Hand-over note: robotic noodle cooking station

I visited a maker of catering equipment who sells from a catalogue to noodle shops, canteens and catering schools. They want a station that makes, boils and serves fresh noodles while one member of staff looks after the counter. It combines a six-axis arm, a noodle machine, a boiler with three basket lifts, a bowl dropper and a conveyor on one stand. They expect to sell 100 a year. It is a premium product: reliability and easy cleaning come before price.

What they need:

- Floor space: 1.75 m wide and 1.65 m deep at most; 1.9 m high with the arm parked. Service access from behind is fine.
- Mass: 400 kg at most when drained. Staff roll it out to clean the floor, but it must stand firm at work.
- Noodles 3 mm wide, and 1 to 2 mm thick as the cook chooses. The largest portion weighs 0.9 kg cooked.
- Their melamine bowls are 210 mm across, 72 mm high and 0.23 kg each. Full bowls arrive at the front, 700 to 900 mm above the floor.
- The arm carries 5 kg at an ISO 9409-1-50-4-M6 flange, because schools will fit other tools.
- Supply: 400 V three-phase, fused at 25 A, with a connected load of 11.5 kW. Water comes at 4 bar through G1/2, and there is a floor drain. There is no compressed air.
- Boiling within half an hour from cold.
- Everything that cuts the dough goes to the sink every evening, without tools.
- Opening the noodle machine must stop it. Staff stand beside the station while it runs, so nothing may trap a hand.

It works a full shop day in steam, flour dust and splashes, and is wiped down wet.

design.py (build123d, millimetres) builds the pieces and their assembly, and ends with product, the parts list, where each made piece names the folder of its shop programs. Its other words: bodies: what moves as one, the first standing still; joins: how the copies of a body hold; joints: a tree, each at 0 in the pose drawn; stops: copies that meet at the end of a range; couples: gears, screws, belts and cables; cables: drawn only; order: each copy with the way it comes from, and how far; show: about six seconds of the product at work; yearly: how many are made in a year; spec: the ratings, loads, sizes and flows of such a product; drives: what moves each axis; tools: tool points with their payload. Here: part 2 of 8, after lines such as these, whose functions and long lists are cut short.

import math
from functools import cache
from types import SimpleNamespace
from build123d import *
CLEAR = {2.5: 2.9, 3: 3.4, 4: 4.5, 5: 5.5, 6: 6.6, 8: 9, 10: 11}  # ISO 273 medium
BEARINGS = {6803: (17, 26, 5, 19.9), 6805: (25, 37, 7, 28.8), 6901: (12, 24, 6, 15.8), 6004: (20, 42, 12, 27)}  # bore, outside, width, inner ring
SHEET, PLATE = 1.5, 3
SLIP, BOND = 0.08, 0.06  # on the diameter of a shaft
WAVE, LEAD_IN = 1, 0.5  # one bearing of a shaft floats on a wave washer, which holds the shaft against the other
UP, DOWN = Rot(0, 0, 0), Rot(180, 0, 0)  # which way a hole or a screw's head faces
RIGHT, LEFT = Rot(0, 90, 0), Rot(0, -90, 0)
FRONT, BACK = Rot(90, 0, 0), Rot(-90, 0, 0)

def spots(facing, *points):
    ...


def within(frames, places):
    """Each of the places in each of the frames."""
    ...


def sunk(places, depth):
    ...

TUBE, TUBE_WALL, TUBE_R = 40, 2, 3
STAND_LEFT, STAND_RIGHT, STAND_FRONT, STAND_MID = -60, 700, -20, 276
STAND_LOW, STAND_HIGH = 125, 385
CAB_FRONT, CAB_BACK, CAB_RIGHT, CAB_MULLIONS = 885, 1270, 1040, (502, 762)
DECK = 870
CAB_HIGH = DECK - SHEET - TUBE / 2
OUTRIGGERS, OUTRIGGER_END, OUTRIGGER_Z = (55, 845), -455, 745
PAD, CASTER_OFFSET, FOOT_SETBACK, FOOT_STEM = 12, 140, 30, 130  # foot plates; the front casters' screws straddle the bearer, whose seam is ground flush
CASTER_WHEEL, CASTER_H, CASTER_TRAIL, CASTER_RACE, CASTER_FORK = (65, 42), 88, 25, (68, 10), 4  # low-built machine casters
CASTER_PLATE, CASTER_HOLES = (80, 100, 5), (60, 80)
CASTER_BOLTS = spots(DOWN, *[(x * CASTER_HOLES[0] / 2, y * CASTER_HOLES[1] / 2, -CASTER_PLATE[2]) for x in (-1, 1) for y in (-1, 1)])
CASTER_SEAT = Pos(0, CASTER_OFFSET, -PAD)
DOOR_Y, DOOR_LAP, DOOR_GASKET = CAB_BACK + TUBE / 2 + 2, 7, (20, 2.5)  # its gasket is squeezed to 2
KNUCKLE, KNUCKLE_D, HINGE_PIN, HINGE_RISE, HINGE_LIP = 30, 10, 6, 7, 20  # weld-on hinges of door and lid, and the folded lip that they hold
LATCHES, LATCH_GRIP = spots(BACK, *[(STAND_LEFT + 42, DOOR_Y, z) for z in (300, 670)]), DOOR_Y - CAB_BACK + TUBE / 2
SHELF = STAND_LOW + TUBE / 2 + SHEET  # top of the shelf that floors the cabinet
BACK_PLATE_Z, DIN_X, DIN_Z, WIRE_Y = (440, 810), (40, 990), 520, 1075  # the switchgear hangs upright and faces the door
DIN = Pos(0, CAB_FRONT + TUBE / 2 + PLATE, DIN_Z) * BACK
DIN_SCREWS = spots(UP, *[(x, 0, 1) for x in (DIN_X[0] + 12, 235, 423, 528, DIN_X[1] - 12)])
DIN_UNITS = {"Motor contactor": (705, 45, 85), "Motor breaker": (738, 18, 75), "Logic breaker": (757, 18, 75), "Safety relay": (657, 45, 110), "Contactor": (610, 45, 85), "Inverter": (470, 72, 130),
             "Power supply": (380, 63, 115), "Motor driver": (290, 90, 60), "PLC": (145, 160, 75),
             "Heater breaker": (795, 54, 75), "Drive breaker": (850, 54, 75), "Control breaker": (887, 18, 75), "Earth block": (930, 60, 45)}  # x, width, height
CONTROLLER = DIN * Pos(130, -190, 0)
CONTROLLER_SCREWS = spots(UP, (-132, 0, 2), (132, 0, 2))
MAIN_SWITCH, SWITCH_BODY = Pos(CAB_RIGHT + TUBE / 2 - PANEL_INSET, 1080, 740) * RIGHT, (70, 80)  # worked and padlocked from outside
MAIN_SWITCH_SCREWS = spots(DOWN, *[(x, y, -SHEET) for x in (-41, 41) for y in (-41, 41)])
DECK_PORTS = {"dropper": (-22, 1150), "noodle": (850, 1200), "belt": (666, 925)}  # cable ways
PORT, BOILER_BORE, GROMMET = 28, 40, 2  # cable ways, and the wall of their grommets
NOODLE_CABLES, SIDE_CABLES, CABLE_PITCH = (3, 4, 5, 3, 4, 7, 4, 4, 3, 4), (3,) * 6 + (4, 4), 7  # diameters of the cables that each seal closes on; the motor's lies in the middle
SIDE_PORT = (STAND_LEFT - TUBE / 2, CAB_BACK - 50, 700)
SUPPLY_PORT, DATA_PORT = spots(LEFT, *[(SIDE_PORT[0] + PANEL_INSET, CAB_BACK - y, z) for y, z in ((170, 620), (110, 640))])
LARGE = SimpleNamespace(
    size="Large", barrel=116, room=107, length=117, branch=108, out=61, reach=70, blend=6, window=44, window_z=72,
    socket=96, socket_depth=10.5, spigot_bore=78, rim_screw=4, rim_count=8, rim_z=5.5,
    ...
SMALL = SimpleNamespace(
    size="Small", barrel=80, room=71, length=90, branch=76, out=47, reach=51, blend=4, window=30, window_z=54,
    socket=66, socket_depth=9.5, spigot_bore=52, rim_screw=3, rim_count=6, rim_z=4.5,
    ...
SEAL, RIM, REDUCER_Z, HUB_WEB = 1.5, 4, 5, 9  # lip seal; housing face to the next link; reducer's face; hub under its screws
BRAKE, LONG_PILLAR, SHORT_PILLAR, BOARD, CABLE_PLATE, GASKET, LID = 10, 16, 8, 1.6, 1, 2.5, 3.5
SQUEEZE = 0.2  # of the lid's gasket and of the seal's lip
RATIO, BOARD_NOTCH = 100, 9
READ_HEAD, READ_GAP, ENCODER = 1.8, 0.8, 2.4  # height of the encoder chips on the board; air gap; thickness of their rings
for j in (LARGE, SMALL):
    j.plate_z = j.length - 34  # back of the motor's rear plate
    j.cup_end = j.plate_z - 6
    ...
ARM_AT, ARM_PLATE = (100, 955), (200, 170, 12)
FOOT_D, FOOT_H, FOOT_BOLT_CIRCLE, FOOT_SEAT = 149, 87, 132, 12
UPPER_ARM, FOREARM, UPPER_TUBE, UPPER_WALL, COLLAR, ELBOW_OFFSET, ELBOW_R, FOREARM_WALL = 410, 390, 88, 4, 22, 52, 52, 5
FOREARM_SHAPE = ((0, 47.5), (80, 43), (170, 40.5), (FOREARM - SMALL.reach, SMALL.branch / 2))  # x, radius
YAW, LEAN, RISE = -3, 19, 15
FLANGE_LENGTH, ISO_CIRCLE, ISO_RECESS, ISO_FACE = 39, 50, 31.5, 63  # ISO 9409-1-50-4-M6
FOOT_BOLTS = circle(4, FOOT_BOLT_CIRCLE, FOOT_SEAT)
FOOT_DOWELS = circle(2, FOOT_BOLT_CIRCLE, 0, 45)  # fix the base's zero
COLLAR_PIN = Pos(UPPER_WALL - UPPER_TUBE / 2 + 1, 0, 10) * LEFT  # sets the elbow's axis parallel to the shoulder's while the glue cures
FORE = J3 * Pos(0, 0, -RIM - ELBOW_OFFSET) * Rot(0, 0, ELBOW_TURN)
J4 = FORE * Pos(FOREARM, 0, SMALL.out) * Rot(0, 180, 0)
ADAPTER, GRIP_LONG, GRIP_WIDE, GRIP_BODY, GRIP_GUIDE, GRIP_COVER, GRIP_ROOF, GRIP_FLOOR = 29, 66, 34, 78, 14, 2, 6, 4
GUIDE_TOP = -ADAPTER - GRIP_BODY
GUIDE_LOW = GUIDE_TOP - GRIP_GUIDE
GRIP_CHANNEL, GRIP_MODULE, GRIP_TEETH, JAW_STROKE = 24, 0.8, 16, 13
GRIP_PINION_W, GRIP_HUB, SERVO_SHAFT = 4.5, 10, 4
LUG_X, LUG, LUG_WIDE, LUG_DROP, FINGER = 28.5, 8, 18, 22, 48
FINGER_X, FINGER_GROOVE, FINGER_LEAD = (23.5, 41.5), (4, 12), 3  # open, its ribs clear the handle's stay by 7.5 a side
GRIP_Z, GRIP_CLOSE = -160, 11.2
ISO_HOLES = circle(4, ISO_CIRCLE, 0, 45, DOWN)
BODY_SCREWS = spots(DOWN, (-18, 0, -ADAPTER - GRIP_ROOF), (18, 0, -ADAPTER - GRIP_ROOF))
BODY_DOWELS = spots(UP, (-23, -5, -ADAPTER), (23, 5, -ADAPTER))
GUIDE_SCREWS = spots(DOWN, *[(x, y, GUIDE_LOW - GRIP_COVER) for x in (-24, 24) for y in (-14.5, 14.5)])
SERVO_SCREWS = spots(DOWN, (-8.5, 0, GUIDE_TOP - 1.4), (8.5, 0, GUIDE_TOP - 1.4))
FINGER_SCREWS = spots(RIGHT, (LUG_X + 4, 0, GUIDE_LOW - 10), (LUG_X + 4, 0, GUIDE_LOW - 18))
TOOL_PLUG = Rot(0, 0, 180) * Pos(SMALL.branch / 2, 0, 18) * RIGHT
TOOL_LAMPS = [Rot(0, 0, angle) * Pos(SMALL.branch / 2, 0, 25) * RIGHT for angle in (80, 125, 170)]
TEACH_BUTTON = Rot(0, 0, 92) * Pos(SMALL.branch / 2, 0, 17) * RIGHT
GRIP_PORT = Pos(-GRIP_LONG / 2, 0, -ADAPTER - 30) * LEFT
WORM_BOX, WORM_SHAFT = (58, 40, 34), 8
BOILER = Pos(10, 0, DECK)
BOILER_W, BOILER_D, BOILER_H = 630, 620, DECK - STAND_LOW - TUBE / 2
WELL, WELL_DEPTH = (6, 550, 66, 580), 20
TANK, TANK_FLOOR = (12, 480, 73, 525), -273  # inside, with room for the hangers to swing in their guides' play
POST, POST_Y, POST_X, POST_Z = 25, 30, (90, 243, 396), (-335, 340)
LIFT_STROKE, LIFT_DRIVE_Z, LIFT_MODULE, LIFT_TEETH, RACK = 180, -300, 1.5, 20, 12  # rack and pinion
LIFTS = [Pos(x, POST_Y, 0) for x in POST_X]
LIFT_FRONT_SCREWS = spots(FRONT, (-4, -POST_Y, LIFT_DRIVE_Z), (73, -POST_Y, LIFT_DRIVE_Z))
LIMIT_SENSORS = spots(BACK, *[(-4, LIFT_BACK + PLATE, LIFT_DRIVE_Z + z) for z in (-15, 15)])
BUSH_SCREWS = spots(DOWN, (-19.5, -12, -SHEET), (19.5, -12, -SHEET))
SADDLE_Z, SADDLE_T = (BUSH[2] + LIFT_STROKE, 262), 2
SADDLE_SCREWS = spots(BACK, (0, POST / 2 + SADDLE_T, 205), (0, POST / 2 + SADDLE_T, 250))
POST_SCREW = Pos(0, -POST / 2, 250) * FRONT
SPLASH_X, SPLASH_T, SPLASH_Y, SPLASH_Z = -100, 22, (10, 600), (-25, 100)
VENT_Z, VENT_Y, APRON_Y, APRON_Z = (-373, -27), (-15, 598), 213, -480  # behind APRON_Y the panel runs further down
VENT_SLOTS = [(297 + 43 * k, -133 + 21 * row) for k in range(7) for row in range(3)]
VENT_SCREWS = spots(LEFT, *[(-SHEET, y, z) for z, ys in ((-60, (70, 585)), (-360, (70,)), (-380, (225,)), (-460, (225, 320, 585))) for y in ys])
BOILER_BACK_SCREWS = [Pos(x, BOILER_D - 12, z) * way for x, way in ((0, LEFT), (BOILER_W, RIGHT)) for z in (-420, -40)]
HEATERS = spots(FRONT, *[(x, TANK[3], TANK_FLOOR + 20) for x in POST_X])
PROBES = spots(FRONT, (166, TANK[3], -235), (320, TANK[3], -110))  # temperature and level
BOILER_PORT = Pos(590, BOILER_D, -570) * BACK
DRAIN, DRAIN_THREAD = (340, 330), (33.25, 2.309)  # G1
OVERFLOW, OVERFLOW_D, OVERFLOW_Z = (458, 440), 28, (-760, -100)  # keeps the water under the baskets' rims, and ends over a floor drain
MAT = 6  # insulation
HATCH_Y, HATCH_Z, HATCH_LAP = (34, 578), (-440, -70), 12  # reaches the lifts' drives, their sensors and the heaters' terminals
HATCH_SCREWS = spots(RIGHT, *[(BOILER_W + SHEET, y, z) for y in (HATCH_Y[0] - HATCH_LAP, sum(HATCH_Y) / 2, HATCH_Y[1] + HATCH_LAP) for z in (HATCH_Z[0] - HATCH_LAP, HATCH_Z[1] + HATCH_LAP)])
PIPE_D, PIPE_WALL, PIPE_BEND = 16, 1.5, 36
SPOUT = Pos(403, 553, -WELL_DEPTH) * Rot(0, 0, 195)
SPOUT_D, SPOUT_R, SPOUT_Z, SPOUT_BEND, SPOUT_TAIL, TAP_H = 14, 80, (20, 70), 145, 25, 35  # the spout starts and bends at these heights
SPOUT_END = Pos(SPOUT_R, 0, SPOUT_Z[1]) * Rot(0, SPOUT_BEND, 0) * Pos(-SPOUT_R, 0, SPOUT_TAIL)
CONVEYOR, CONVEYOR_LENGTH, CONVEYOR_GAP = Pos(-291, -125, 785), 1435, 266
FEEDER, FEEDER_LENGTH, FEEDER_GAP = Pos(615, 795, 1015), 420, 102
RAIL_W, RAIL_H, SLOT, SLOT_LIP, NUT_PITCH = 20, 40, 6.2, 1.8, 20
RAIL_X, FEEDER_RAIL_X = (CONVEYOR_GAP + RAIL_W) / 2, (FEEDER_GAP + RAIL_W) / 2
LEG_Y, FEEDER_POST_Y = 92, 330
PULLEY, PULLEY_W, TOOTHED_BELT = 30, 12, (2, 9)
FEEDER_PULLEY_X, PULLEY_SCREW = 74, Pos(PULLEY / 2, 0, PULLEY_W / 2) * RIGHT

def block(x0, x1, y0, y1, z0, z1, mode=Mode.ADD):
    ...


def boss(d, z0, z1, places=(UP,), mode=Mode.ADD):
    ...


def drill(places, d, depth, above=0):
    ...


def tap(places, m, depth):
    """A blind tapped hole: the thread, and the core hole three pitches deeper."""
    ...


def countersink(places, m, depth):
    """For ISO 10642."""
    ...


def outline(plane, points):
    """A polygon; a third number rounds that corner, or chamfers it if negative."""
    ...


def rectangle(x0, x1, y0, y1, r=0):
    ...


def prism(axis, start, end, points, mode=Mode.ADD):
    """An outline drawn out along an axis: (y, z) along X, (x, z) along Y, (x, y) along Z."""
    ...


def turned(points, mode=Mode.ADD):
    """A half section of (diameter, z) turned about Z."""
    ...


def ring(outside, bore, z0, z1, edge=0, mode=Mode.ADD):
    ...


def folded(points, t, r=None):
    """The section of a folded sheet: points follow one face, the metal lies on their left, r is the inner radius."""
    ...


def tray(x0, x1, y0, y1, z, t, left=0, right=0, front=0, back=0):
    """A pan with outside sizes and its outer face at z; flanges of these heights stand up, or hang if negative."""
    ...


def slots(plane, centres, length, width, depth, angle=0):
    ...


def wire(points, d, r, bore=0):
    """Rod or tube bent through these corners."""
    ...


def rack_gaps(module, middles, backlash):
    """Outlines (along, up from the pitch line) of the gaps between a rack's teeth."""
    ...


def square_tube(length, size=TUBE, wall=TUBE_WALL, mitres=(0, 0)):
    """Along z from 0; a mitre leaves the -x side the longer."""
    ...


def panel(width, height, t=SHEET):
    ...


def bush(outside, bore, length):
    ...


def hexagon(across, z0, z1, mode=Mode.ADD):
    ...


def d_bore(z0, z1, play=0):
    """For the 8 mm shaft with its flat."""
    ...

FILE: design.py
@cache
def make_pulley(bore=0, seat=PULLEY):
    with BuildPart() as p:
        turned([(bore, 0), (seat + 4, 0), (seat + 4, 1), (seat, 1), (seat, PULLEY_W - 1), (seat + 4, PULLEY_W - 1), (seat + 4, PULLEY_W), (bore, PULLEY_W)])
        if not bore:
            d_bore(0, PULLEY_W)
        drill(sunk([PULLEY_SCREW], (PULLEY - seat) / 2), 4, (seat - WORM_SHAFT) / 2 + 2)
    return p.part


@cache
def make_shaft_seal(shaft, bore, width):
    """Drawn free: its lip and its skin are squeezed."""
    with BuildPart() as p:
        turned([(shaft + 1.6, 0), (bore + 0.2, 0), (bore + 0.2, width), (shaft + 1.6, width), (shaft - 0.5, width / 2)])
    return p.part


@cache
def make_wave_washer(number):
    # Bears on a bearing's outer ring; drawn flat, at its fitted height
    outside = BEARINGS[number][1]
    return bush(outside - 0.5, outside - 5.5, WAVE)


# ---------------------------------------------------------------- arm

def socket(j, face):
    """Takes a hub's or a link's spigot, with radial screws."""
    drill([face], j.socket, j.socket_depth)
    countersink(within(face, j.rim_holes), j.rim_screw, (j.branch - j.socket) / 2 + 0.5)


def spigot_holes(j, face):
    drill(sunk(within(face, j.rim_holes), (j.branch - j.socket) / 2), j.rim_screw, (j.socket - j.spigot_bore) / 2 + 0.5)


def tee(j, ends=0):
    """The outside of a joint housing: barrel and branch, blended."""
    with BuildPart() as p:
        boss(j.barrel, -2 * j.blend, j.length + 2 * j.blend, [Rot(0, 0, 180)])
        boss(j.branch, 0, j.reach + ends, [Pos(0, 0, j.out) * RIGHT * Rot(0, 0, 90)])
        fillet(p.edges().filter_by(GeomType.BSPLINE), j.blend)
        boss(2 * j.barrel, -ends, j.length + ends, mode=Mode.INTERSECT)
    return p.part


def branch_room(j, bore, end):
    """The hollow of the branch, outside the barrel's wall, and the cables' window."""
    with BuildPart() as p:
        boss(bore, 0, end, [Pos(0, 0, j.out) * RIGHT])
        boss(j.barrel + 1, -1, j.length + 1, mode=Mode.SUBTRACT)
        boss(j.window, j.cup / 2 - 4, end - 1, [Pos(0, 0, j.window_z) * RIGHT])
    return p.part


def housing(j):
    with BuildPart() as p:
        add(tee(j))
        turned([(0, 0), (j.reducer + 0.8, 0), (j.reducer, 0.4), (j.reducer, j.flange), (j.cup + 0.4, j.flange), (j.cup + 0.4, j.flange + j.ledge),
                (j.room, j.flange + j.ledge), (j.room, j.length), (0, j.length)], Mode.SUBTRACT)
        add(branch_room(j, j.socket - 4, j.reach + 1), mode=Mode.SUBTRACT)
        socket(j, j.branch_face)
        drill(sunk(j.ring_holes, j.flange - REDUCER_Z), j.ring_screw, j.ledge)
    return p.part


def hub(j):
    end, spigot, pilot = -RIM - j.socket_depth + 0.5, j.socket - SLIP, j.pilot - SLIP
    with BuildPart() as p:
        turned([(j.spigot_bore, end), (spigot, end, -0.6), (spigot, -RIM), (j.barrel - 2, -RIM), (j.barrel - 2, -SEAL), (j.race - 2, -SEAL), (j.race - 2, REDUCER_Z, -0.4),
                (pilot, REDUCER_Z), (pilot, REDUCER_Z + 3, -0.4), (j.tube, REDUCER_Z + 3), (j.tube, -RIM), (j.spigot_bore, -RIM)])
        drill(j.hub_holes, CLEAR[j.hub_screw], HUB_WEB)
        spigot_holes(j, Pos(0, 0, -RIM))
    return p.part


def centre_tube(j):
    """Guards the cables, and brings the output's angle to the encoder at the rear."""
    end, seat = j.board_z + 7, j.tube - BOND
    with BuildPart() as p:
        turned([(j.tube_bore, -RIM - 2), (j.tube + 4, -RIM - 2), (j.tube + 4, -RIM), (seat, -RIM), (seat, REDUCER_Z + 3), (j.tube - 0.2, REDUCER_Z + 4), (j.tube - 0.2, end), (j.tube_bore, end)])
    return p.part


def motor_cup(j):
    _, outside, width, _ = BEARINGS[j.bearing]
    with BuildPart() as p:
        turned([(outside - 4, j.reducer_end), (j.reducer - SLIP, j.reducer_end), (j.reducer - SLIP, j.flange, -0.4), (j.cup, j.flange), (j.cup, j.cup_end, -0.4), (j.stator, j.cup_end, -0.4),
                (j.stator, j.stator_z[0]), (j.stator - 6, j.stator_z[0]), (j.stator - 6, j.bearing_z + width), (outside, j.bearing_z + width, -0.4), (outside, j.bearing_z), (outside - 4, j.bearing_z)])
        drill(sunk(j.ring_holes, j.reducer_end - REDUCER_Z), CLEAR[j.ring_screw], j.flange - j.reducer_end)
        tap(within(Pos(0, 0, j.cup_end), j.pillars), 3, 7)
    return p.part


def rear_plate(j):
    _, outside, width, _ = BEARINGS[j.bearing]
    start = min(j.cup_end - 2, j.rear_bearing_z)
    with BuildPart() as p:
        turned([(outside, start, -0.4), (j.stator - SLIP, start, -0.4), (j.stator - SLIP, j.cup_end), (j.cup, j.cup_end), (j.cup, j.plate_z), (outside - 4, j.plate_z),
                (outside - 4, j.rear_bearing_z + width + WAVE), (outside, j.rear_bearing_z + width + WAVE)])
        drill(within(Pos(0, 0, j.plate_z), j.pillars), CLEAR[3], j.plate_z - start)
        drill(sunk(j.brake_holes, BRAKE), j.brake_screw, j.plate_z - start)
        drill([j.lead_hole], 4.5, j.plate_z - start)
    return p.part


def motor_shaft(j):
    """Its nose runs in a seal, which keeps the reducer's grease from its bore, and so from the brake."""
    bore, _, width, _ = BEARINGS[j.bearing]
    end_seat, seat, shoulder, rotor = bore - 1 - BOND, bore + 0.01, bore + 2.5, j.rotor_seat - BOND
    front, end, rotor_z = j.bearing_z + width, j.plate_z + 14, j.stator_z[0] + 3
    with BuildPart() as p:
        turned([(j.shaft_bore, REDUCER_Z + 3.5), (end_seat, REDUCER_Z + 3.5, -0.4), (end_seat, j.reducer_end - 4), (seat, j.reducer_end - 4), (seat, front), (shoulder, front), (shoulder, front + 1),
                (j.rotor_seat + 3, front + 1), (j.rotor_seat + 3, rotor_z), (rotor, rotor_z), (rotor, j.rear_bearing_z - 1), (shoulder, j.rear_bearing_z - 1), (shoulder, j.rear_bearing_z),
                (seat, j.rear_bearing_z), (seat, j.plate_z + 1), (end_seat, j.plate_z + 1), (end_seat, end, -0.4), (j.shaft_bore, end)])
    return p.part


def reducer_case(j):
    """Outer ring of the crossed-roller bearing, with the hat-shaped flexspline."""
    race, inside = j.race + 0.1, j.flexspline - 1.6
    with BuildPart() as p:
        turned([(race, REDUCER_Z), (j.reducer - SLIP, REDUCER_Z), (j.reducer - SLIP, j.reducer_end, -0.4), (inside, j.reducer_end), (inside, j.web + 1), (j.flexspline, j.web + 1), (j.flexspline, j.reducer_end - 2),
                (race, j.reducer_end - 2), (race, 16.05), (race + 4, 16.05), (race + 4, 8.95), (race, 8.95)])
        drill(j.ring_holes, CLEAR[j.ring_screw], j.reducer_end - REDUCER_Z)
    return p.part


def reducer_output(j):
    """Inner ring of the crossed-roller bearing, with the circular spline."""
    with BuildPart() as p:
        turned([(j.pilot, REDUCER_Z), (j.race, REDUCER_Z), (j.race, 9), (j.race + 4, 9), (j.race + 4, 16), (j.race, 16), (j.race, j.reducer_end - 3),
                (j.flexspline + 0.1, j.reducer_end - 3), (j.flexspline + 0.1, j.web), (j.pilot, j.web)])
        drill(sunk(j.hub_holes, HUB_WEB), j.hub_screw, j.web - REDUCER_Z)
    return p.part


def disc(outside, bore, z0, z1):
    with BuildPart() as p:
        ring(outside, bore, z0, z1)
    return p.part


def wave_generator(j):
    return disc(j.flexspline - 1.7, BEARINGS[j.bearing][0] - 1, j.web + 2, j.reducer_end - 4)


def stator(j):
    return disc(j.stator - BOND, j.stator_bore, *j.stator_z)


def rotor(j):
    return disc(j.stator_bore - 1, j.rotor_seat, j.stator_z[0] + 3, j.stator_z[1] - 2)


def brake_body(j):
    z, bore = j.plate_z, BEARINGS[j.bearing][0]
    with BuildPart() as p:
        turned([(bore + 4, z), (j.brake, z), (j.brake, z + BRAKE), (bore + 4, z + BRAKE), (bore + 4, z + 7.1), (bore + 13, z + 7.1), (bore + 13, z + 4.9), (bore + 4, z + 4.9)])
        drill(j.brake_holes, CLEAR[j.brake_screw], BRAKE)
        block(-3, 3, j.lead_r - 3, j.brake, z, z + BRAKE, Mode.SUBTRACT)  # the motor's lead passes here
    return p.part


def brake_disc(j):
    z, bore = j.plate_z, BEARINGS[j.bearing][0]
    seat = bore - 1
    with BuildPart() as p:
        turned([(seat, z + 1), (bore + 3, z + 1), (bore + 3, z + 5), (bore + 12, z + 5), (bore + 12, z + 7), (bore + 3, z + 7), (bore + 3, j.motor_ring_z), (seat, j.motor_ring_z)])
    return p.part


def motor_encoder(j):
    """A reflective code disc: it has no field to disturb the magnetic ring of the output."""
    bore = BEARINGS[j.bearing][0]
    return disc(bore + 12, bore - 1, j.motor_ring_z, j.motor_ring_z + ENCODER)


def output_encoder(j):
    return disc(j.tube + 14, j.tube - 0.23, j.output_ring_z, j.output_ring_z + ENCODER)


def drive_board(j):
    """An optical chip beneath reads the motor's disc, and an MA730 on top the output's ring; the bus plugs into keyed right-angle sockets."""
    with BuildPart() as p:
        ring(j.board, j.board_bore, 0, BOARD)
        drill(within(Pos(0, 0, BOARD), j.pillars), 3.2, BOARD)
        drill([Pos(j.board / 2, 0, BOARD)], BOARD_NOTCH, BOARD)  # for the cable from the branch
        drill([Pos(k * j.phase_pitch, j.phase_r, BOARD) for k in (-1, 0, 1)], j.phase_hole, BOARD)  # the motor's three leads are soldered in
        drill(within([j.centre_plug, j.branch_plug], [Pos(x, y, BOARD) for x, y in j.pegs]), j.peg, BOARD)  # for the pegs of the Micro-Fit 43045 or Nano-Fit 105314 sockets
    return p.part


def cable_plate(j):
    """Holds the cables off the board's edge; the ties go through its slots."""
    with BuildPart() as p:
        ring(j.pillar_circle + 9, j.pillar_circle - 7, 0, CABLE_PLATE)
        drill(within(Pos(0, 0, CABLE_PLATE), j.pillars), 3.2, CABLE_PLATE)
        for angle in (30, 120, 240, 330):
            slots(Plane(Rot(0, 0, angle)), [(j.pillar_circle / 2 + 0.5, 0)], 6, 2, 2 * CABLE_PLATE, 90)
    return p.part


def lid(j):
    seat = j.length + GASKET * (1 - SQUEEZE) - j.lid_z
    with BuildPart() as p:
        turned([(0, 0), (j.room - 0.2, 0), (j.room - 0.2, seat), (j.barrel - 4, seat), (j.barrel - 4, LID, -1), (0, LID)])
        countersink(within(Pos(0, 0, LID), j.pillars), 3, LID)
    return p.part


def lid_gasket(j):
    return bush(j.barrel, j.room, GASKET)


def lip_seal(j):
    outside, lip = j.barrel - 2, round(SEAL / (1 - SQUEEZE), 1)
    with BuildPart() as p:
        turned([(j.race - 2, 0), (j.race - 2, -0.8), (outside - 5, -0.8), (outside - 3, -lip), (outside - 1, -lip), (outside, -0.8), (outside, 0)])
    return p.part


def joint_shaft_seal(j):
    return make_shaft_seal(BEARINGS[j.bearing][0] - 1, j.pilot, j.shaft_seal)


def make_large_housing():
    return housing(LARGE)


def make_small_housing():
    return housing(SMALL)


def make_large_hub():
    return hub(LARGE)


def make_small_hub():
    return hub(SMALL)


def make_large_centre_tube():
    return centre_tube(LARGE)


def make_small_centre_tube():
    return centre_tube(SMALL)


def make_large_motor_cup():
    return motor_cup(LARGE)


def make_small_motor_cup():
    return motor_cup(SMALL)


def make_large_rear_plate():
    return rear_plate(LARGE)


def make_small_rear_plate():
    return rear_plate(SMALL)


def make_large_motor_shaft():
    return motor_shaft(LARGE)


def make_small_motor_shaft():
    return motor_shaft(SMALL)


def make_large_drive_board():
    return drive_board(LARGE)


def make_small_drive_board():
    return drive_board(SMALL)


def make_large_cable_plate():
    return cable_plate(LARGE)


def make_small_cable_plate():
    return cable_plate(SMALL)


def make_large_lid():
    return lid(LARGE)


def make_small_lid():
    return lid(SMALL)


def make_large_lid_gasket():
    return lid_gasket(LARGE)


def make_small_lid_gasket():
    return lid_gasket(SMALL)


def make_arm_foot():
    j = LARGE
    with BuildPart() as p:
        turned([(j.socket + 14, 0), (FOOT_D, 0), (FOOT_D, 9), (j.branch, 66), (j.branch, FOOT_H), (j.socket - 8, FOOT_H), (j.socket - 8, 58), (j.socket + 14, 16)])
        socket(j, Pos(0, 0, FOOT_H))
        drill(FOOT_BOLTS, CLEAR[8], FOOT_SEAT)
        drill(within(FOOT_DOWELS, DOWN), 6.05, 7)
        drill(FOOT_BOLTS, 14, 0, above=FOOT_H - FOOT_SEAT)
    return p.part


def make_arm_plate():
    long, wide, thick = ARM_PLATE
    with BuildPart() as p:
        prism("Z", -thick, 0, rectangle(-long / 2, long / 2, -wide / 2, wide / 2, 4))
        drill(sunk(within(Rot(0, 0, YAW), FOOT_BOLTS), FOOT_SEAT), 8, thick)
        drill(within(Rot(0, 0, YAW), FOOT_DOWELS), 6, thick)
        drill([UP], PORT, thick)
    return p.part


def make_arm_collar():
    j, end = LARGE, 0.5 - LARGE.socket_depth
    with BuildPart() as p:
        turned([(j.spigot_bore, end), (j.socket - SLIP, end, -0.6), (j.socket - SLIP, 0), (j.branch, 0), (j.branch, 4), (UPPER_TUBE + 6, COLLAR), (UPPER_TUBE + 0.15, COLLAR, -0.4), (UPPER_TUBE + 0.15, 2), (j.spigot_bore, 2)])
        spigot_holes(j, UP)
        drill([COLLAR_PIN], 6, 0, above=15)
    return p.part


def make_upper_arm_tube():
    long, (x, _, z) = UPPER_ARM - 2 * LARGE.reach - 4, COLLAR_PIN.position
    with BuildPart() as p:
        ring(UPPER_TUBE, UPPER_TUBE - 2 * UPPER_WALL, 0, long)
        drill(spots(LEFT, (x, 0, z - 2), (x, 0, long + 2 - z)), 6, 0, above=15)
    return p.part


def forearm_form(less=0, neck=(), wrist=()):
    """The elbow's ball and neck with the tapering arm, smaller by a wall; neck and wrist give (radius, place) of what follows each end."""
    r, taper = ELBOW_R - less, [(x or 4, radius - less) for x, radius in FOREARM_SHAPE]
    with BuildSketch() as elbow:
        with BuildLine():
            RadiusArc((0, -r), (r, 0), -r)
            Polyline((r, 0), *neck, (0, neck[-1][1]), (0, -r))
        make_face()
    with BuildSketch() as arm:
        with BuildLine():
            if less:
                taper[-1] = (taper[-1][0] - 8, taper[-1][1])
            Spline(*taper)
            Polyline(taper[-1], *[w[::-1] for w in wrist], (wrist[-1][1], 0), (taper[0][0], 0), taper[0])
        make_face()
    with BuildPart() as p:
        revolve(Plane(origin=(0, 0, 0), x_dir=(-1, 0, 0), z_dir=(0, 1, 0)) * elbow.sketch, Axis.Z)
        revolve(Plane(origin=(0, 0, 0), x_dir=(1, 0, 0), z_dir=(0, 1, 0)) * arm.sketch, Axis.X)
    return p.part


def make_forearm():
    wrist, spigot, bore = FOREARM - SMALL.reach, (SMALL.socket - SLIP) / 2, SMALL.spigot_bore / 2
    end = wrist + SMALL.socket_depth - 0.5
    with BuildPart() as p:
        add(forearm_form(0, [(LARGE.branch / 2, ELBOW_OFFSET)], [(spigot, wrist), (spigot, end - 0.4), (spigot - 0.4, end)]))
        add(forearm_form(FOREARM_WALL, [(LARGE.socket / 2 - 2, ELBOW_OFFSET + 1)], [(bore, wrist - 2), (bore, end + 1)]), mode=Mode.SUBTRACT)
        socket(LARGE, Pos(0, 0, ELBOW_OFFSET))
        spigot_holes(SMALL, FORE.inverse() * J4 * SMALL.branch_face)
    return p.part


def make_tool_flange():
    """ISO 9409-1-50-4-M6."""
    j = SMALL
    with BuildPart() as p:
        turned([(ISO_RECESS, 0, -0.4), (ISO_FACE, 0, -0.4), (ISO_FACE, 4), (j.branch, 4, -2), (j.branch, FLANGE_LENGTH), (j.socket - 6, FLANGE_LENGTH), (j.socket - 6, 13), (0, 13), (0, 6), (ISO_RECESS, 6)])
        socket(j, Pos(0, 0, FLANGE_LENGTH))
        drill(ISO_HOLES, 6, 13)
        drill([Pos(ISO_CIRCLE / 2, 0, 0) * DOWN], 6, 7)  # dowel
        drill([TOOL_PLUG], 8, 9)
        drill(TOOL_LAMPS, 4, 9)
        drill([TEACH_BUTTON], 6, 9)
    return p.part


def make_tool_converter():
    with BuildPart() as p:
        prism("Z", 13, 23, rectangle(-10, 15.4, -12.7, 12.7, 1))
    return p.part


def make_tool_plug():
    with BuildPart() as p:
        boss(8, -8, 0)
        boss(12, 0, 8)
        prism("Y", -6, 6, rectangle(-7, 20, 8, 22, 4))
    return p.part


def make_insert(d):
    """A lamp or a button, sealed into the flange's wall."""
    with BuildPart() as p:
        turned([(0, -10), (d, -10), (d, 0.6, 0.5), (0, 0.6)])
    return p.part


def make_gripper_adapter():
    with BuildPart() as p:
        turned([(0, -ADAPTER), (ISO_FACE, -ADAPTER, -1), (ISO_FACE, 0), (ISO_RECESS - SLIP, 0), (ISO_RECESS - SLIP, 4, -0.5), (0, 4)])
        seats = within(Pos(0, 0, -10), ISO_HOLES)
        drill(seats, CLEAR[6], 10)
        drill(seats, 10.5, 0, above=ADAPTER)
        drill([Pos(ISO_CIRCLE / 2, 0, 0)], 6.05, 7)
        tap(sunk(BODY_SCREWS, GRIP_ROOF), 4, 10)
        drill(within(BODY_DOWELS, DOWN), 6, 7)
    return p.part


def gripper_outline():
    return [(x, y, -2) for x, y, _ in rectangle(-GRIP_LONG / 2, GRIP_LONG / 2, -GRIP_WIDE / 2, GRIP_WIDE / 2)]


def make_gripper_body():
    with BuildPart() as p:
        prism("Z", GUIDE_TOP, -ADAPTER, gripper_outline())
        prism("Z", GUIDE_TOP, -ADAPTER - GRIP_ROOF, rectangle(-28, 28, -GRIP_CHANNEL / 2, GRIP_CHANNEL / 2, 10.5), Mode.SUBTRACT)
        drill(BODY_SCREWS, CLEAR[4], GRIP_ROOF)
        drill(BODY_DOWELS, 6.05, GRIP_ROOF)
        tap(sunk(GUIDE_SCREWS, GRIP_GUIDE + GRIP_COVER), 2.5, 5)
        drill([GRIP_PORT], 6, 7)
    return p.part


def make_gripper_guide():
    with BuildPart() as p:
        prism("Z", GUIDE_LOW, GUIDE_TOP, gripper_outline())
        block(-GRIP_LONG, GRIP_LONG, -GRIP_CHANNEL / 2, GRIP_CHANNEL / 2, GUIDE_LOW, GUIDE_TOP - GRIP_FLOOR, Mode.SUBTRACT)
        drill([Pos(0, 0, GUIDE_TOP)], 10, GRIP_FLOOR)
        drill(SERVO_SCREWS, CLEAR[2.5], GRIP_FLOOR)
        drill(SERVO_SCREWS, 4.8, 0, above=GRIP_FLOOR)
        drill(GUIDE_SCREWS, CLEAR[2.5], GRIP_GUIDE + GRIP_COVER)
    return p.part


def make_gripper_cover():
    """Holds the jaws in the guide; the ends of its windows stop them."""
    with BuildPart() as p:
        prism("Z", GUIDE_LOW - GRIP_COVER, GUIDE_LOW, gripper_outline())
        for side in (-1, 1):
            block(side * (LUG_X - LUG - JAW_STROKE), side * LUG_X, -LUG_WIDE / 2 - 0.1, LUG_WIDE / 2 + 0.1, GUIDE_LOW - GRIP_COVER, GUIDE_LOW, Mode.SUBTRACT)
        drill(GUIDE_SCREWS, CLEAR[2.5], GRIP_COVER)
    return p.part


JAW_GAPS = [math.pi * GRIP_MODULE * k for k in range(-2, 8)]


def make_gripper_jaw():
    pitch, low, high = GRIP_MODULE * GRIP_TEETH / 2, GUIDE_LOW + 0.05, GUIDE_TOP - GRIP_FLOOR - 0.05
    with BuildPart() as p:
        block(-7, LUG_X, pitch - GRIP_MODULE, GRIP_CHANNEL / 2 - 0.05, low, high)
        block(LUG_X - LUG, LUG_X, -LUG_WIDE / 2, LUG_WIDE / 2, GUIDE_LOW - LUG_DROP, low - 0.3)
        block(LUG_X - LUG, LUG_X, pitch - GRIP_MODULE, LUG_WIDE / 2, low - 0.3, low)
        for gap in rack_gaps(GRIP_MODULE, JAW_GAPS, 0.05):
            prism("Z", low, high, [(x, pitch - up) for x, up in gap], Mode.SUBTRACT)
        drill(sunk(FINGER_SCREWS, 4), 3, LUG)
    return p.part


def make_gripper_finger():
    top, (inner, outer), (deep, wide) = GUIDE_LOW - GRIP_COVER - 3, FINGER_X, FINGER_GROOVE
    tip = top - FINGER
    with BuildPart() as p:
        prism("X", inner, outer, [(-16, top), (16, top), (16, top - 22), (12, tip, 2), (-12, tip, 2), (-16, top - 22)])
        block(0, LUG_X, -20, 20, top - 18, top, Mode.SUBTRACT)
        block(0, inner + deep, -20, 20, GRIP_Z - wide / 2, GRIP_Z + wide / 2, Mode.SUBTRACT)  # the basket's handle lies across it, between two ribs
        prism("Y", -20, 20, [(inner, tip), (inner + FINGER_LEAD, tip), (inner, tip + FINGER_LEAD)], Mode.SUBTRACT)
        drill(FINGER_SCREWS, CLEAR[3], 4)
        drill(FINGER_SCREWS, 6, 0, above=outer - LUG_X)
        drill(spots(RIGHT, *[(outer, y, GUIDE_LOW - 14) for y in (-11, 11)]), 2.5, outer - LUG_X)
    return p.part


def make_gripper_servo():
    with BuildPart() as p:
        boss(22, 0, 70)
        boss(9.96, -2, 0)
        drill([Pos(0, 0, -2) * DOWN], SERVO_SHAFT + 0.04, 12)
        drill(spots(DOWN, *[(s.position.X, 0, 0) for s in SERVO_SCREWS]), 2.5, 6)
    return p.part


def make_gripper_servo_shaft():
    with BuildPart() as p:
        boss(SERVO_SHAFT - 0.02, -13, 9.9)
        block(SERVO_SHAFT / 2 - 0.5, SERVO_SHAFT, -SERVO_SHAFT, SERVO_SHAFT, -13, -4, Mode.SUBTRACT)
    return p.part


def make_gripper_pinion():
    return gear(GRIP_MODULE, GRIP_TEETH, GRIP_PINION_W, GRIP_HUB, GRIP_PINION_W, SERVO_SHAFT, 2.5, 0.05)


# ---------------------------------------------------------------- stand and cabinet

STAND_WIDTH, STAND_POST = STAND_RIGHT - STAND_LEFT, STAND_HIGH - STAND_LOW - TUBE
CAB_WIDTH, CAB_DEPTH, CAB_CLEAR = CAB_RIGHT - STAND_LEFT - TUBE, CAB_BACK - CAB_FRONT - TUBE, CAB_HIGH - STAND_LOW - TUBE
LEGS = [FEEDER * Pos(side * FEEDER_RAIL_X, LEG_Y, DECK - FEEDER.position.Z) for side in (-1, 1)]
LEG_SCREWS = within(LEGS, Pos(0, -10, -SHEET - TUBE_WALL) * DOWN)


def through_one_wall(places, m):
    """The screws bear inside the tube's -x wall; their heads pass the other."""
    drill(spots(LEFT, *[(-TUBE / 2, y, z) for y, z in places]), CLEAR[m], TUBE_WALL)
    drill(spots(RIGHT, *[(TUBE / 2, y, z) for y, z in places]), 2 * m, TUBE_WALL)


def make_front_rail():
    return square_tube(STAND_WIDTH + TUBE, mitres=(1, 1))


def make_side_rail():
    return square_tube(CAB_FRONT - STAND_FRONT, mitres=(1, 0))

def make_low_side_rail():
    with BuildPart() as p:
        add(make_side_rail())
        drill(spots(BACK, (0, TUBE / 2, TUBE / 2 + FOOT_SETBACK)), 18, TUBE)  # the foot's stem winds up through it, and the station stands on its casters
    return p.part


def make_stand_post():
    return square_tube(STAND_POST)


def make_bearer():
    return square_tube(STAND_WIDTH - TUBE)


def make_cabinet_post():
    return square_tube(CAB_CLEAR + 2 * TUBE)


def make_mullion():
    return square_tube(CAB_CLEAR)


def make_cabinet_rail():
    return square_tube(CAB_WIDTH)


def make_deck_rail():
    with BuildPart() as p:
        add(make_cabinet_rail())
        through_one_wall([(s.position.Y - CAB_FRONT, s.position.X - STAND_LEFT - TUBE / 2) for s in LEG_SCREWS], 5)
    return p.part


def make_joist():
    return square_tube(CAB_DEPTH)


def make_conveyor_post():
    return square_tube(OUTRIGGER_Z - STAND_HIGH - TUBE)


def make_outrigger():
    with BuildPart() as p:
        add(square_tube(STAND_LEFT + TUBE / 2 - OUTRIGGER_END))
        through_one_wall([(y, CONVEYOR.position.X + x - OUTRIGGER_END) for x in (-RAIL_X, RAIL_X) for y in (-NUT_PITCH / 2, NUT_PITCH / 2)], 4)
    return p.part


def make_tube_cap():
    with BuildPart() as p:
        prism("Z", 0, SHEET, rectangle(-TUBE / 2, TUBE / 2, -TUBE / 2, TUBE / 2, TUBE_R))
    return p.part


def make_front_skirt():
    return panel(STAND_WIDTH - TUBE, STAND_POST)


def make_short_skirt():
    return panel(STAND_MID - STAND_FRONT - TUBE, STAND_POST)


def make_long_skirt():
    return panel(CAB_FRONT - STAND_MID - TUBE, STAND_POST)


def make_cabinet_left_front():
    return panel(CAB_MULLIONS[0] - STAND_LEFT - TUBE, CAB_CLEAR)


def make_cabinet_mid_front():
    return panel(STAND_POST, CAB_HIGH - STAND_HIGH - TUBE)


def make_cabinet_low_front():
    x, _, z = (BOILER * BOILER_PORT).position
    with BuildPart() as p:
        add(panel(STAND_POST, STAND_POST))
        drill([Pos(x - CAB_MULLIONS[0] - TUBE / 2, z - STAND_LOW - TUBE / 2, SHEET)], BOILER_BORE + 2 * GROMMET, SHEET)
    return p.part


def make_cabinet_right_front():
    return panel(CAB_RIGHT - CAB_MULLIONS[1] - TUBE, CAB_CLEAR)


def make_cabinet_right_side():
    (_, y, z), half = MAIN_SWITCH.position - Vector(0, CAB_FRONT + TUBE / 2, STAND_LOW + TUBE / 2), SWITCH_BODY[0] / 2 + 0.5
    with BuildPart() as p:
        add(panel(CAB_DEPTH, CAB_CLEAR))
        prism("Z", 0, SHEET, rectangle(y - half, y + half, z - half, z + half, 2), Mode.SUBTRACT)
        drill(within(Pos(y, z, SHEET), MAIN_SWITCH_SCREWS), CLEAR[4], SHEET)
    return p.part


def make_cabinet_left_side():
    with BuildPart() as p:
        add(panel(CAB_DEPTH, CAB_CLEAR))
        for (_, y, z), d in ((SIDE_PORT, PORT + 2 * GROMMET), (SUPPLY_PORT.position, 20.5), (DATA_PORT.position, 12.5)):
            drill([Pos(y - CAB_FRONT - TUBE / 2, z - STAND_LOW - TUBE / 2, SHEET)], d, SHEET)  # cable ways
    return p.part


def door_outline(lap, r=0):
    return rectangle(STAND_LEFT - lap, CAB_RIGHT + lap, STAND_LOW - lap, CAB_HIGH + lap, r)


def make_cabinet_door():
    """z = 0 lies on the gasket, and y points down. Its lips stiffen it, and drain at their open corners."""
    with BuildPart() as p:
        tray(STAND_LEFT - DOOR_LAP, CAB_RIGHT + DOOR_LAP, -CAB_HIGH - DOOR_LAP, DOOR_LAP - STAND_LOW, 0, SHEET, *[HINGE_LIP] * 4)
        drill([Pos(latch.position.X, -latch.position.Z, SHEET) for latch in LATCHES], 16, SHEET)
        slots(Plane.XY, [(x, -z) for x in range(290, 700, 100) for z in (680, 700, 720)], 70, 8, 2 * SHEET)
    return p.part


def make_latch_case():
    with BuildPart() as p:
        ring(30, 12.1, 0.5 - LATCH_GRIP, 0)
        prism("Z", -20.05, -13.95, [(-11, 0), (11, 0), (11, 11, 9), (-11, 11, 9)], Mode.SUBTRACT)
    return p.part


def make_latch_cam():
    """A square key turns it a quarter, between its stops; its tongue draws the door to the post."""
    with BuildPart() as p:
        boss(12, -LATCH_GRIP, 0)
        block(-4, 4, -4, 4, 0, 10)
        prism("Z", -20, -14, [(0, 0), (10, 0), (7, 7), (0, 10)])
        prism("Z", -LATCH_GRIP - 4, -LATCH_GRIP, rectangle(-40, 10, -10, 10, 6))
    return p.part


def make_door_gasket():
    (wide, thick), lap = DOOR_GASKET, DOOR_LAP - 2 * SHEET
    with BuildPart() as p:
        prism("Y", DOOR_Y - thick, DOOR_Y, door_outline(lap, 4))
        prism("Y", DOOR_Y - thick, DOOR_Y, door_outline(lap - wide), Mode.SUBTRACT)
    return p.part


def make_door_hood():
    """Open only below: keeps wash water off the door's slots."""
    with BuildPart() as p:
        tray(-250, 250, 0, 110, 25, SHEET, left=-25, right=-25, back=-25)
    return p.part


def make_deck():
    with BuildPart() as p:
        prism("Z", DECK - SHEET, DECK, rectangle(STAND_LEFT - TUBE / 2, CAB_RIGHT + TUBE / 2, CAB_FRONT - TUBE / 2, CAB_BACK + TUBE / 2, TUBE_R))
        drill([Pos(*ARM_AT, DECK)], PORT, SHEET)
        drill([Pos(*DECK_PORTS["noodle"], DECK)], PORT + 2 * GROMMET, SHEET)
        drill([Pos(*DECK_PORTS[name], DECK) for name in ("dropper", "belt")], 12.5, SHEET)
        drill(LEG_SCREWS, CLEAR[5], TUBE_WALL + SHEET)
    return p.part


def bundle(k, count):
    """Where cable k of count lies in a hole."""
    across = math.ceil(math.sqrt(count))
    return (k % across - (across - 1) / 2) * CABLE_PITCH, (k // across - (math.ceil(count / across) - 1) / 2) * CABLE_PITCH


def make_grommet(bore, sizes):
    """With a hole of its own for each cable."""
    seat = bore + 2 * GROMMET + 1.5  # the hole squeezes it onto its cables
    with BuildPart() as p:
        turned([(0, -4), (seat, -4, -1), (seat, 0), (seat + 4, 0), (seat + 4, 2, 1), (0, 2)])
        for k, size in enumerate(sizes):
            drill([Pos(*bundle(k, len(sizes)), 2)], size, 6)
    return p.part


def make_gland(m, bore):
    with BuildPart() as p:
        turned([(0, -8), (m, -8), (m, 0), (m + 3, 0), (m + 3, 22, 3), (0, 22)])
        hexagon(m + 4, 0, 5)
        drill([Pos(0, 0, 22)], bore, 30)
    return p.part


def make_foot_plate():
    """A tongue for the levelling foot, and a seat for the caster's top plate."""
    x, y = CASTER_PLATE[0] / 2 + 2, CASTER_PLATE[1] / 2 + 2
    half = [(18, -18, 3), (18, CASTER_OFFSET - y, 6), (x, CASTER_OFFSET - y, 10), (x, CASTER_OFFSET + y, 10)]
    with BuildPart() as p:
        prism("Z", -PAD, 0, half + [(-across, *rest) for across, *rest in half[::-1]])
        drill([UP], 16, PAD)
        drill(within(CASTER_SEAT, sunk(CASTER_BOLTS, CASTER_PLATE[2])), 8, PAD)
    return p.part


FOOT_END = TUBE / 2 - STAND_LOW + 12 + FOOT_STEM


def make_levelling_foot():
    floor = TUBE / 2 - STAND_LOW
    with BuildPart() as p:
        turned([(0, floor), (60, floor), (60, floor + 4), (24, floor + 12), (16, floor + 12), (16, FOOT_END, -1), (0, FOOT_END)])
    return p.part


def make_caster():
    (d, tread), (wide, long, t), (race, race_h) = CASTER_WHEEL, CASTER_PLATE, CASTER_RACE
    crown, axle_z, inside = -t - race_h, d / 2 - CASTER_H, tread / 2 + 1
    axle, outside = Pos(CASTER_TRAIL, 0, axle_z) * BACK, inside + CASTER_FORK
    with BuildPart() as p:
        prism("Z", -t, 0, rectangle(-wide / 2, wide / 2, -long / 2, long / 2, 8))
        drill(CASTER_BOLTS, CLEAR[8], t)
        boss(race, crown, -t)
        prism("Y", -outside, outside, [(-race / 2, crown), (race / 2, crown), (CASTER_TRAIL + 13, axle_z - 12, 10), (CASTER_TRAIL - 10, axle_z - 12, 10)])
        block(-race, race, -inside, inside, -CASTER_H, crown - CASTER_FORK, Mode.SUBTRACT)
        boss(d, -tread / 2, tread / 2, [axle])
        boss(12, -outside, outside, [axle])
    return p.part


def make_electrical_shelf():
    with BuildPart() as p:
        block(STAND_LEFT + 10, CAB_RIGHT - 10, CAB_FRONT + 10, CAB_BACK - 10, SHELF - SHEET, SHELF)
        for x, y in [(x, CAB_FRONT) for x in CAB_MULLIONS] + [(x, y) for x in (STAND_LEFT, CAB_RIGHT) for y in (CAB_FRONT, CAB_BACK)]:
            prism("Z", SHELF - SHEET, SHELF, rectangle(x - 21, x + 21, y - 21, y + 21, 2), Mode.SUBTRACT)
        drill([Pos(x, (CAB_FRONT + CAB_BACK) / 2, SHELF) for x in (215, 490, 765)], 5, SHEET)  # drains
    return p.part


def make_back_plate():
    with BuildPart() as p:
        prism("Z", -PLATE, 0, rectangle(STAND_LEFT, CAB_RIGHT, DIN_Z - BACK_PLATE_Z[1], DIN_Z - BACK_PLATE_Z[0], 3))
        drill(sunk(DIN_SCREWS, 1) + sunk(within(DIN.inverse() * CONTROLLER, CONTROLLER_SCREWS), 2), 4, PLATE)
    return p.part


def make_din_rail():
    """EN 60715, 35 x 7.5."""
    with BuildPart() as p:
        prism("X", *DIN_X, [(-13.5, 0), (13.5, 0), (13.5, 6.5), (17.5, 6.5), (17.5, 7.5), (12.5, 7.5), (12.5, 1), (-12.5, 1), (-12.5, 7.5), (-17.5, 7.5), (-17.5, 6.5), (-13.5, 6.5)])
        drill(DIN_SCREWS, CLEAR[4], 1)
    return p.part


def make_din_unit(name):
    _, width, height = DIN_UNITS[name]
    with BuildPart() as p:
        prism("X", -width / 2, width / 2, [(-45, 2), (45, 2), (45, 0.7 * height), (24, 0.7 * height), (24, height), (-24, height), (-24, 0.7 * height), (-45, 0.7 * height)])
        prism("X", -width / 2, width / 2, [(-18, 2), (18, 2), (16.9, 6.5), (17.5, 6.5), (17.5, 7.5), (-17.5, 7.5), (-17.5, 6.5), (-16.9, 6.5)], Mode.SUBTRACT)
    return p.part


def make_main_breaker():
    """z = 0 is the panel's outside, which its front plate seals on."""
    wide, deep = SWITCH_BODY
    with BuildPart() as p:
        prism("Z", -deep, 0, rectangle(-wide / 2, wide / 2, -wide / 2, wide / 2, 3))
        prism("Z", 0, 10, rectangle(-48, 48, -48, 48, 6))
        boss(60, 10, 20)
        prism("Z", 20, 42, rectangle(-32, 32, -7, 7, 4))
        drill(sunk(MAIN_SWITCH_SCREWS, SHEET), 4, 8)
    return p.part


def make_arm_controller():
    with BuildPart() as p:
        prism("Z", 0, 45, rectangle(-122, 122, -90, 90, 4))
        block(-140, 140, -30, 30, 0, 2)
        drill(CONTROLLER_SCREWS, CLEAR[4], 2)
    return p.part


# ---------------------------------------------------------------- boiler

def make_boiler_shell():
    with BuildPart() as p:
        prism("Z", -BOILER_H, -SHEET, folded([(0, BOILER_D), (0, 0), (BOILER_W, 0)], SHEET))
        drill(within(LIFTS, LIFT_FRONT_SCREWS), CLEAR[5], SHEET)
        drill(sunk(VENT_SCREWS, SHEET), 3.2, SHEET)
        drill(BOILER_BACK_SCREWS, 4.8, SHEET)
        (y0, z0), (y1, z1) = VENT_SLOTS[0], VENT_SLOTS[-1]
        prism("X", 0, SHEET, rectangle(y0 - 16, y1 + 16, z0 - 8, z1 + 8, 5), Mode.SUBTRACT)
    return p.part


def make_boiler_side():
    with BuildPart() as p:
        block(BOILER_W - SHEET, BOILER_W, SHEET, BOILER_D, -BOILER_H, -SHEET)
        prism("X", BOILER_W - SHEET, BOILER_W, rectangle(*HATCH_Y, *HATCH_Z, 10), Mode.SUBTRACT)
        drill(sunk(HATCH_SCREWS, SHEET), 3.2, SHEET)
        drill(BOILER_BACK_SCREWS, 4.8, SHEET)
    return p.part


def make_boiler_hatch():
    (y0, y1), (z0, z1), lap = HATCH_Y, HATCH_Z, 2 * HATCH_LAP - 2
    with BuildPart() as p:
        prism("X", BOILER_W, BOILER_W + SHEET, rectangle(y0 - lap, y1 + lap, z0 - lap, z1 + lap, 4))
        drill(HATCH_SCREWS, 4.8, SHEET)
    return p.part


def make_boiler_back():
    inset = SHEET + 0.2
    with BuildPart() as p:
        prism("Z", 100 - BOILER_H, -SHEET - 1, folded([(BOILER_W - inset, BOILER_D - 24), (BOILER_W - inset, BOILER_D), (inset, BOILER_D), (inset, BOILER_D - 24)], SHEET))
        drill(sunk(BOILER_BACK_SCREWS, inset), 3.2, SHEET)
        drill([BOILER_PORT], BOILER_BORE + 2 * GROMMET, SHEET)
    return p.part


def make_boiler_rim():
    with BuildPart() as p:
        prism("Z", -SHEET, 0, rectangle(0, BOILER_W, 0, BOILER_D, 2 * SHEET))
        prism("Z", -SHEET, 0, rectangle(*WELL, 1), Mode.SUBTRACT)
        for x in POST_X:
            prism("Z", -SHEET, 0, rectangle(x - 13.5, x + 13.5, POST_Y - 13.5, POST_Y + 13.5, 2), Mode.SUBTRACT)
        drill(within(LIFTS, BUSH_SCREWS), CLEAR[4], SHEET)
    return p.part


def make_boiler_well():
    x0, x1, y0, y1 = WELL
    with BuildPart() as p:
        tray(x0 - SHEET, x1 + SHEET, y0 - SHEET, y1 + SHEET, -WELL_DEPTH - SHEET, SHEET, *[WELL_DEPTH] * 4)
        prism("Z", -WELL_DEPTH - SHEET, -WELL_DEPTH, rectangle(*TANK, 1), Mode.SUBTRACT)
        drill([SPOUT], 21.5, SHEET)
    return p.part


def make_tank():
    x0, x1, y0, y1 = TANK
    top, low = -WELL_DEPTH - SHEET, TANK_FLOOR - SHEET
    with BuildPart() as p:
        prism("X", x0, x1, folded([(y0 - SHEET, top), (y0 - SHEET, low), (y1 + SHEET, low), (y1 + SHEET, top)], SHEET))
        drill(HEATERS, 20.5, SHEET)
        drill(PROBES, 12.5, SHEET)
        drill([Pos(*DRAIN, TANK_FLOOR)], 26, SHEET)
        drill([Pos(*OVERFLOW, TANK_FLOOR)], OVERFLOW_D + 0.3, SHEET)
    return p.part


def make_overflow_pipe():
    return bush(OVERFLOW_D, OVERFLOW_D - 2 * PIPE_WALL, OVERFLOW_Z[1] - OVERFLOW_Z[0])


def make_end_mat():
    with BuildPart() as p:
        block(0, MAT, TANK[2], TANK[3], TANK_FLOOR + 8, -WELL_DEPTH - 6)
    return p.part


def make_front_mat():
    with BuildPart() as p:
        block(TANK[0], TANK[1], TANK[2] - SHEET - MAT, TANK[2] - SHEET, TANK_FLOOR + 8, -WELL_DEPTH - 6)
    return p.part


def make_floor_mat():
    low = TANK_FLOOR - SHEET
    with BuildPart() as p:
        block(TANK[0], TANK[1], TANK[2] + 30, TANK[3] - 4, low - MAT, low)
        drill([Pos(*DRAIN, low)], 46, MAT)
        drill([Pos(*OVERFLOW, low)], OVERFLOW_D + 4, MAT)
    return p.part


def make_tank_end():
    with BuildPart() as p:
        prism("X", 0, SHEET, rectangle(TANK[2] - SHEET, TANK[3] + SHEET, TANK_FLOOR - SHEET, -WELL_DEPTH - SHEET))
    return p.part


def make_drain_socket():
    """G1 inside."""
    with BuildPart() as p:
        turned([(26, 0), (42, 0), (42, -24, -0.5), (33.25, -24), (33.25, -4), (26, -4)])
    return p.part


def make_drain_valve():
    with BuildPart() as p:
        boss(33.25, -24, -12)
        hexagon(41, -90, -24)
        block(-30, 30, 18, 75, -85, -30)  # its actuator
        drill([Pos(0, 0, -12)], 25, 80)
        drill([Pos(0, 0, -90) * DOWN], 33.25, 18)
    return p.part


def make_drain_pipe():
    with BuildPart() as p:
        ring(33.25, 26.5, -400, 0)
    return p.part


def make_heater():
    """A hairpin element on a threaded plug, with its sealing washer."""
    with BuildPart() as p:
        wire([(-4.5, 0, 4), (-4.5, 0, 25), (-30, 0, 70), (-30, 0, 410), (30, 0, 410), (30, 0, 70), (4.5, 0, 25), (4.5, 0, 4)], 8, 20)
        boss(30, 0, 5)
        boss(20, -22, 0)
    return p.part


def make_probe():
    with BuildPart() as p:
        boss(20, 0, 4)
        boss(5, 4, 60)
        boss(12, -22, 0)
    return p.part


def make_tap():
    """Solenoid fill valve in a pillar body, G1/2."""
    with BuildPart() as p:
        turned([(0, -34), (20.96, -34), (20.96, 0), (32, 0), (32, 5), (24, 7), (24, TAP_H - 14), (28, TAP_H - 14), (28, TAP_H, -2), (0, TAP_H)])
        drill([Pos(0, 0, TAP_H)], SPOUT_D + 0.1, TAP_H - SPOUT_Z[0])
        drill([Pos(0, 0, TAP_H)], 11, TAP_H + 34)
    return p.part


def make_spout():
    start, bend = SPOUT_Z
    on_arc = lambda angle: (SPOUT_R - SPOUT_R * math.cos(math.radians(angle)), bend + SPOUT_R * math.sin(math.radians(angle)))
    with BuildPart() as p:
        with BuildLine(Plane.XZ) as path:
            Line((0, start), (0, bend))
            ThreePointArc(on_arc(0), on_arc(SPOUT_BEND / 2), on_arc(SPOUT_BEND))
            Line(on_arc(SPOUT_BEND), (SPOUT_END.position.X, SPOUT_END.position.Z))
        with BuildSketch(Plane.XY.offset(start)):
            Circle(SPOUT_D / 2)
            Circle(SPOUT_D / 2 - PIPE_WALL, mode=Mode.SUBTRACT)
        sweep(path=path.wire())
    return p.part


def make_aerator():
    with BuildPart() as p:
        turned([(SPOUT_D + 0.1, -10), (20, -10, -1), (20, 8, -1), (11, 8), (11, 0), (SPOUT_D + 0.1, 0)])
    return p.part


def make_splash_back():
    with BuildPart() as p:
        prism("Y", *SPLASH_Y, folded([(SPLASH_X + SPLASH_T, SPLASH_Z[1]), (SPLASH_X, SPLASH_Z[1]), (SPLASH_X, SPLASH_Z[0])], SHEET))
    return p.part


def make_splash_ledge():
    x = SPLASH_X + SPLASH_T
    with BuildPart() as p:
        prism("Y", *SPLASH_Y, folded([(0, 0), (x, 0), (x, SPLASH_Z[1] - SHEET)], SHEET))
    return p.part


def make_splash_end():
    x = SPLASH_X + SPLASH_T
    with BuildPart() as p:
        prism("Y", 0, SHEET, [(SPLASH_X, SPLASH_Z[0]), (0, SPLASH_Z[0]), (0, 0), (x, 0, SHEET), (x, SPLASH_Z[1]), (SPLASH_X, SPLASH_Z[1], 2 * SHEET)])
    return p.part


def make_vent_panel():
    with BuildPart() as p:
        prism("Z", *VENT_Z, folded([(-SHEET, VENT_Y[1]), (-SHEET, VENT_Y[0]), (13, VENT_Y[0])], SHEET))
        block(-SHEET, 0, APRON_Y, VENT_Y[1], APRON_Z, VENT_Z[0])
        block(-5, 15, VENT_Y[0], 2, -80, VENT_Z[1], Mode.SUBTRACT)
        slots(Plane.YZ, VENT_SLOTS, 26, 6, 2 * SHEET)
        drill(VENT_SCREWS, 4.8, SHEET)
    return p.part


def make_lift_post():
    with BuildPart() as p:
        add(square_tube(POST_Z[1] - POST_Z[0], POST).moved(Pos(0, 0, POST_Z[0])))
        drill(sunk(SADDLE_SCREWS, SADDLE_T), CLEAR[4], TUBE_WALL)
        drill([POST_SCREW], 4, TUBE_WALL)
        drill(spots(BACK, *[(s.position.X, POST / 2, s.position.Z + rise) for s, rise in zip(LIMIT_SENSORS, (0, LIFT_STROKE))]), 9, TUBE_WALL)  # flags for the limit sensors
    return p.part


def make_nut_bar():
    """Inside the post, for the saddle's screws."""
    wall = POST / 2 - TUBE_WALL
    with BuildPart() as p:
        block(-6, 6, wall - 6, wall, SADDLE_SCREWS[0].position.Z - 10, SADDLE_SCREWS[1].position.Z + 10)
        drill(sunk(SADDLE_SCREWS, SADDLE_T + TUBE_WALL), 4, 6)
    return p.part


RACK_Z = (LIFT_DRIVE_Z - 21, -SHEET)  # its top end stops on the rim
RACK_GAPS = [LIFT_DRIVE_Z + math.pi * LIFT_MODULE * k for k in range(-3, 44)]


def make_lift_rack():
    with BuildPart() as p:
        block(0, RACK, -RACK / 2, RACK / 2, *RACK_Z)
        with BuildSketch() as gaps:
            for gap in rack_gaps(LIFT_MODULE, RACK_GAPS, 0.1):
                add(outline(Plane.XY, [(RACK - LIFT_MODULE + up, z) for z, up in gap]))
        extrude(Plane.XZ * gaps.sketch, RACK, both=True, mode=Mode.SUBTRACT)
    return p.part
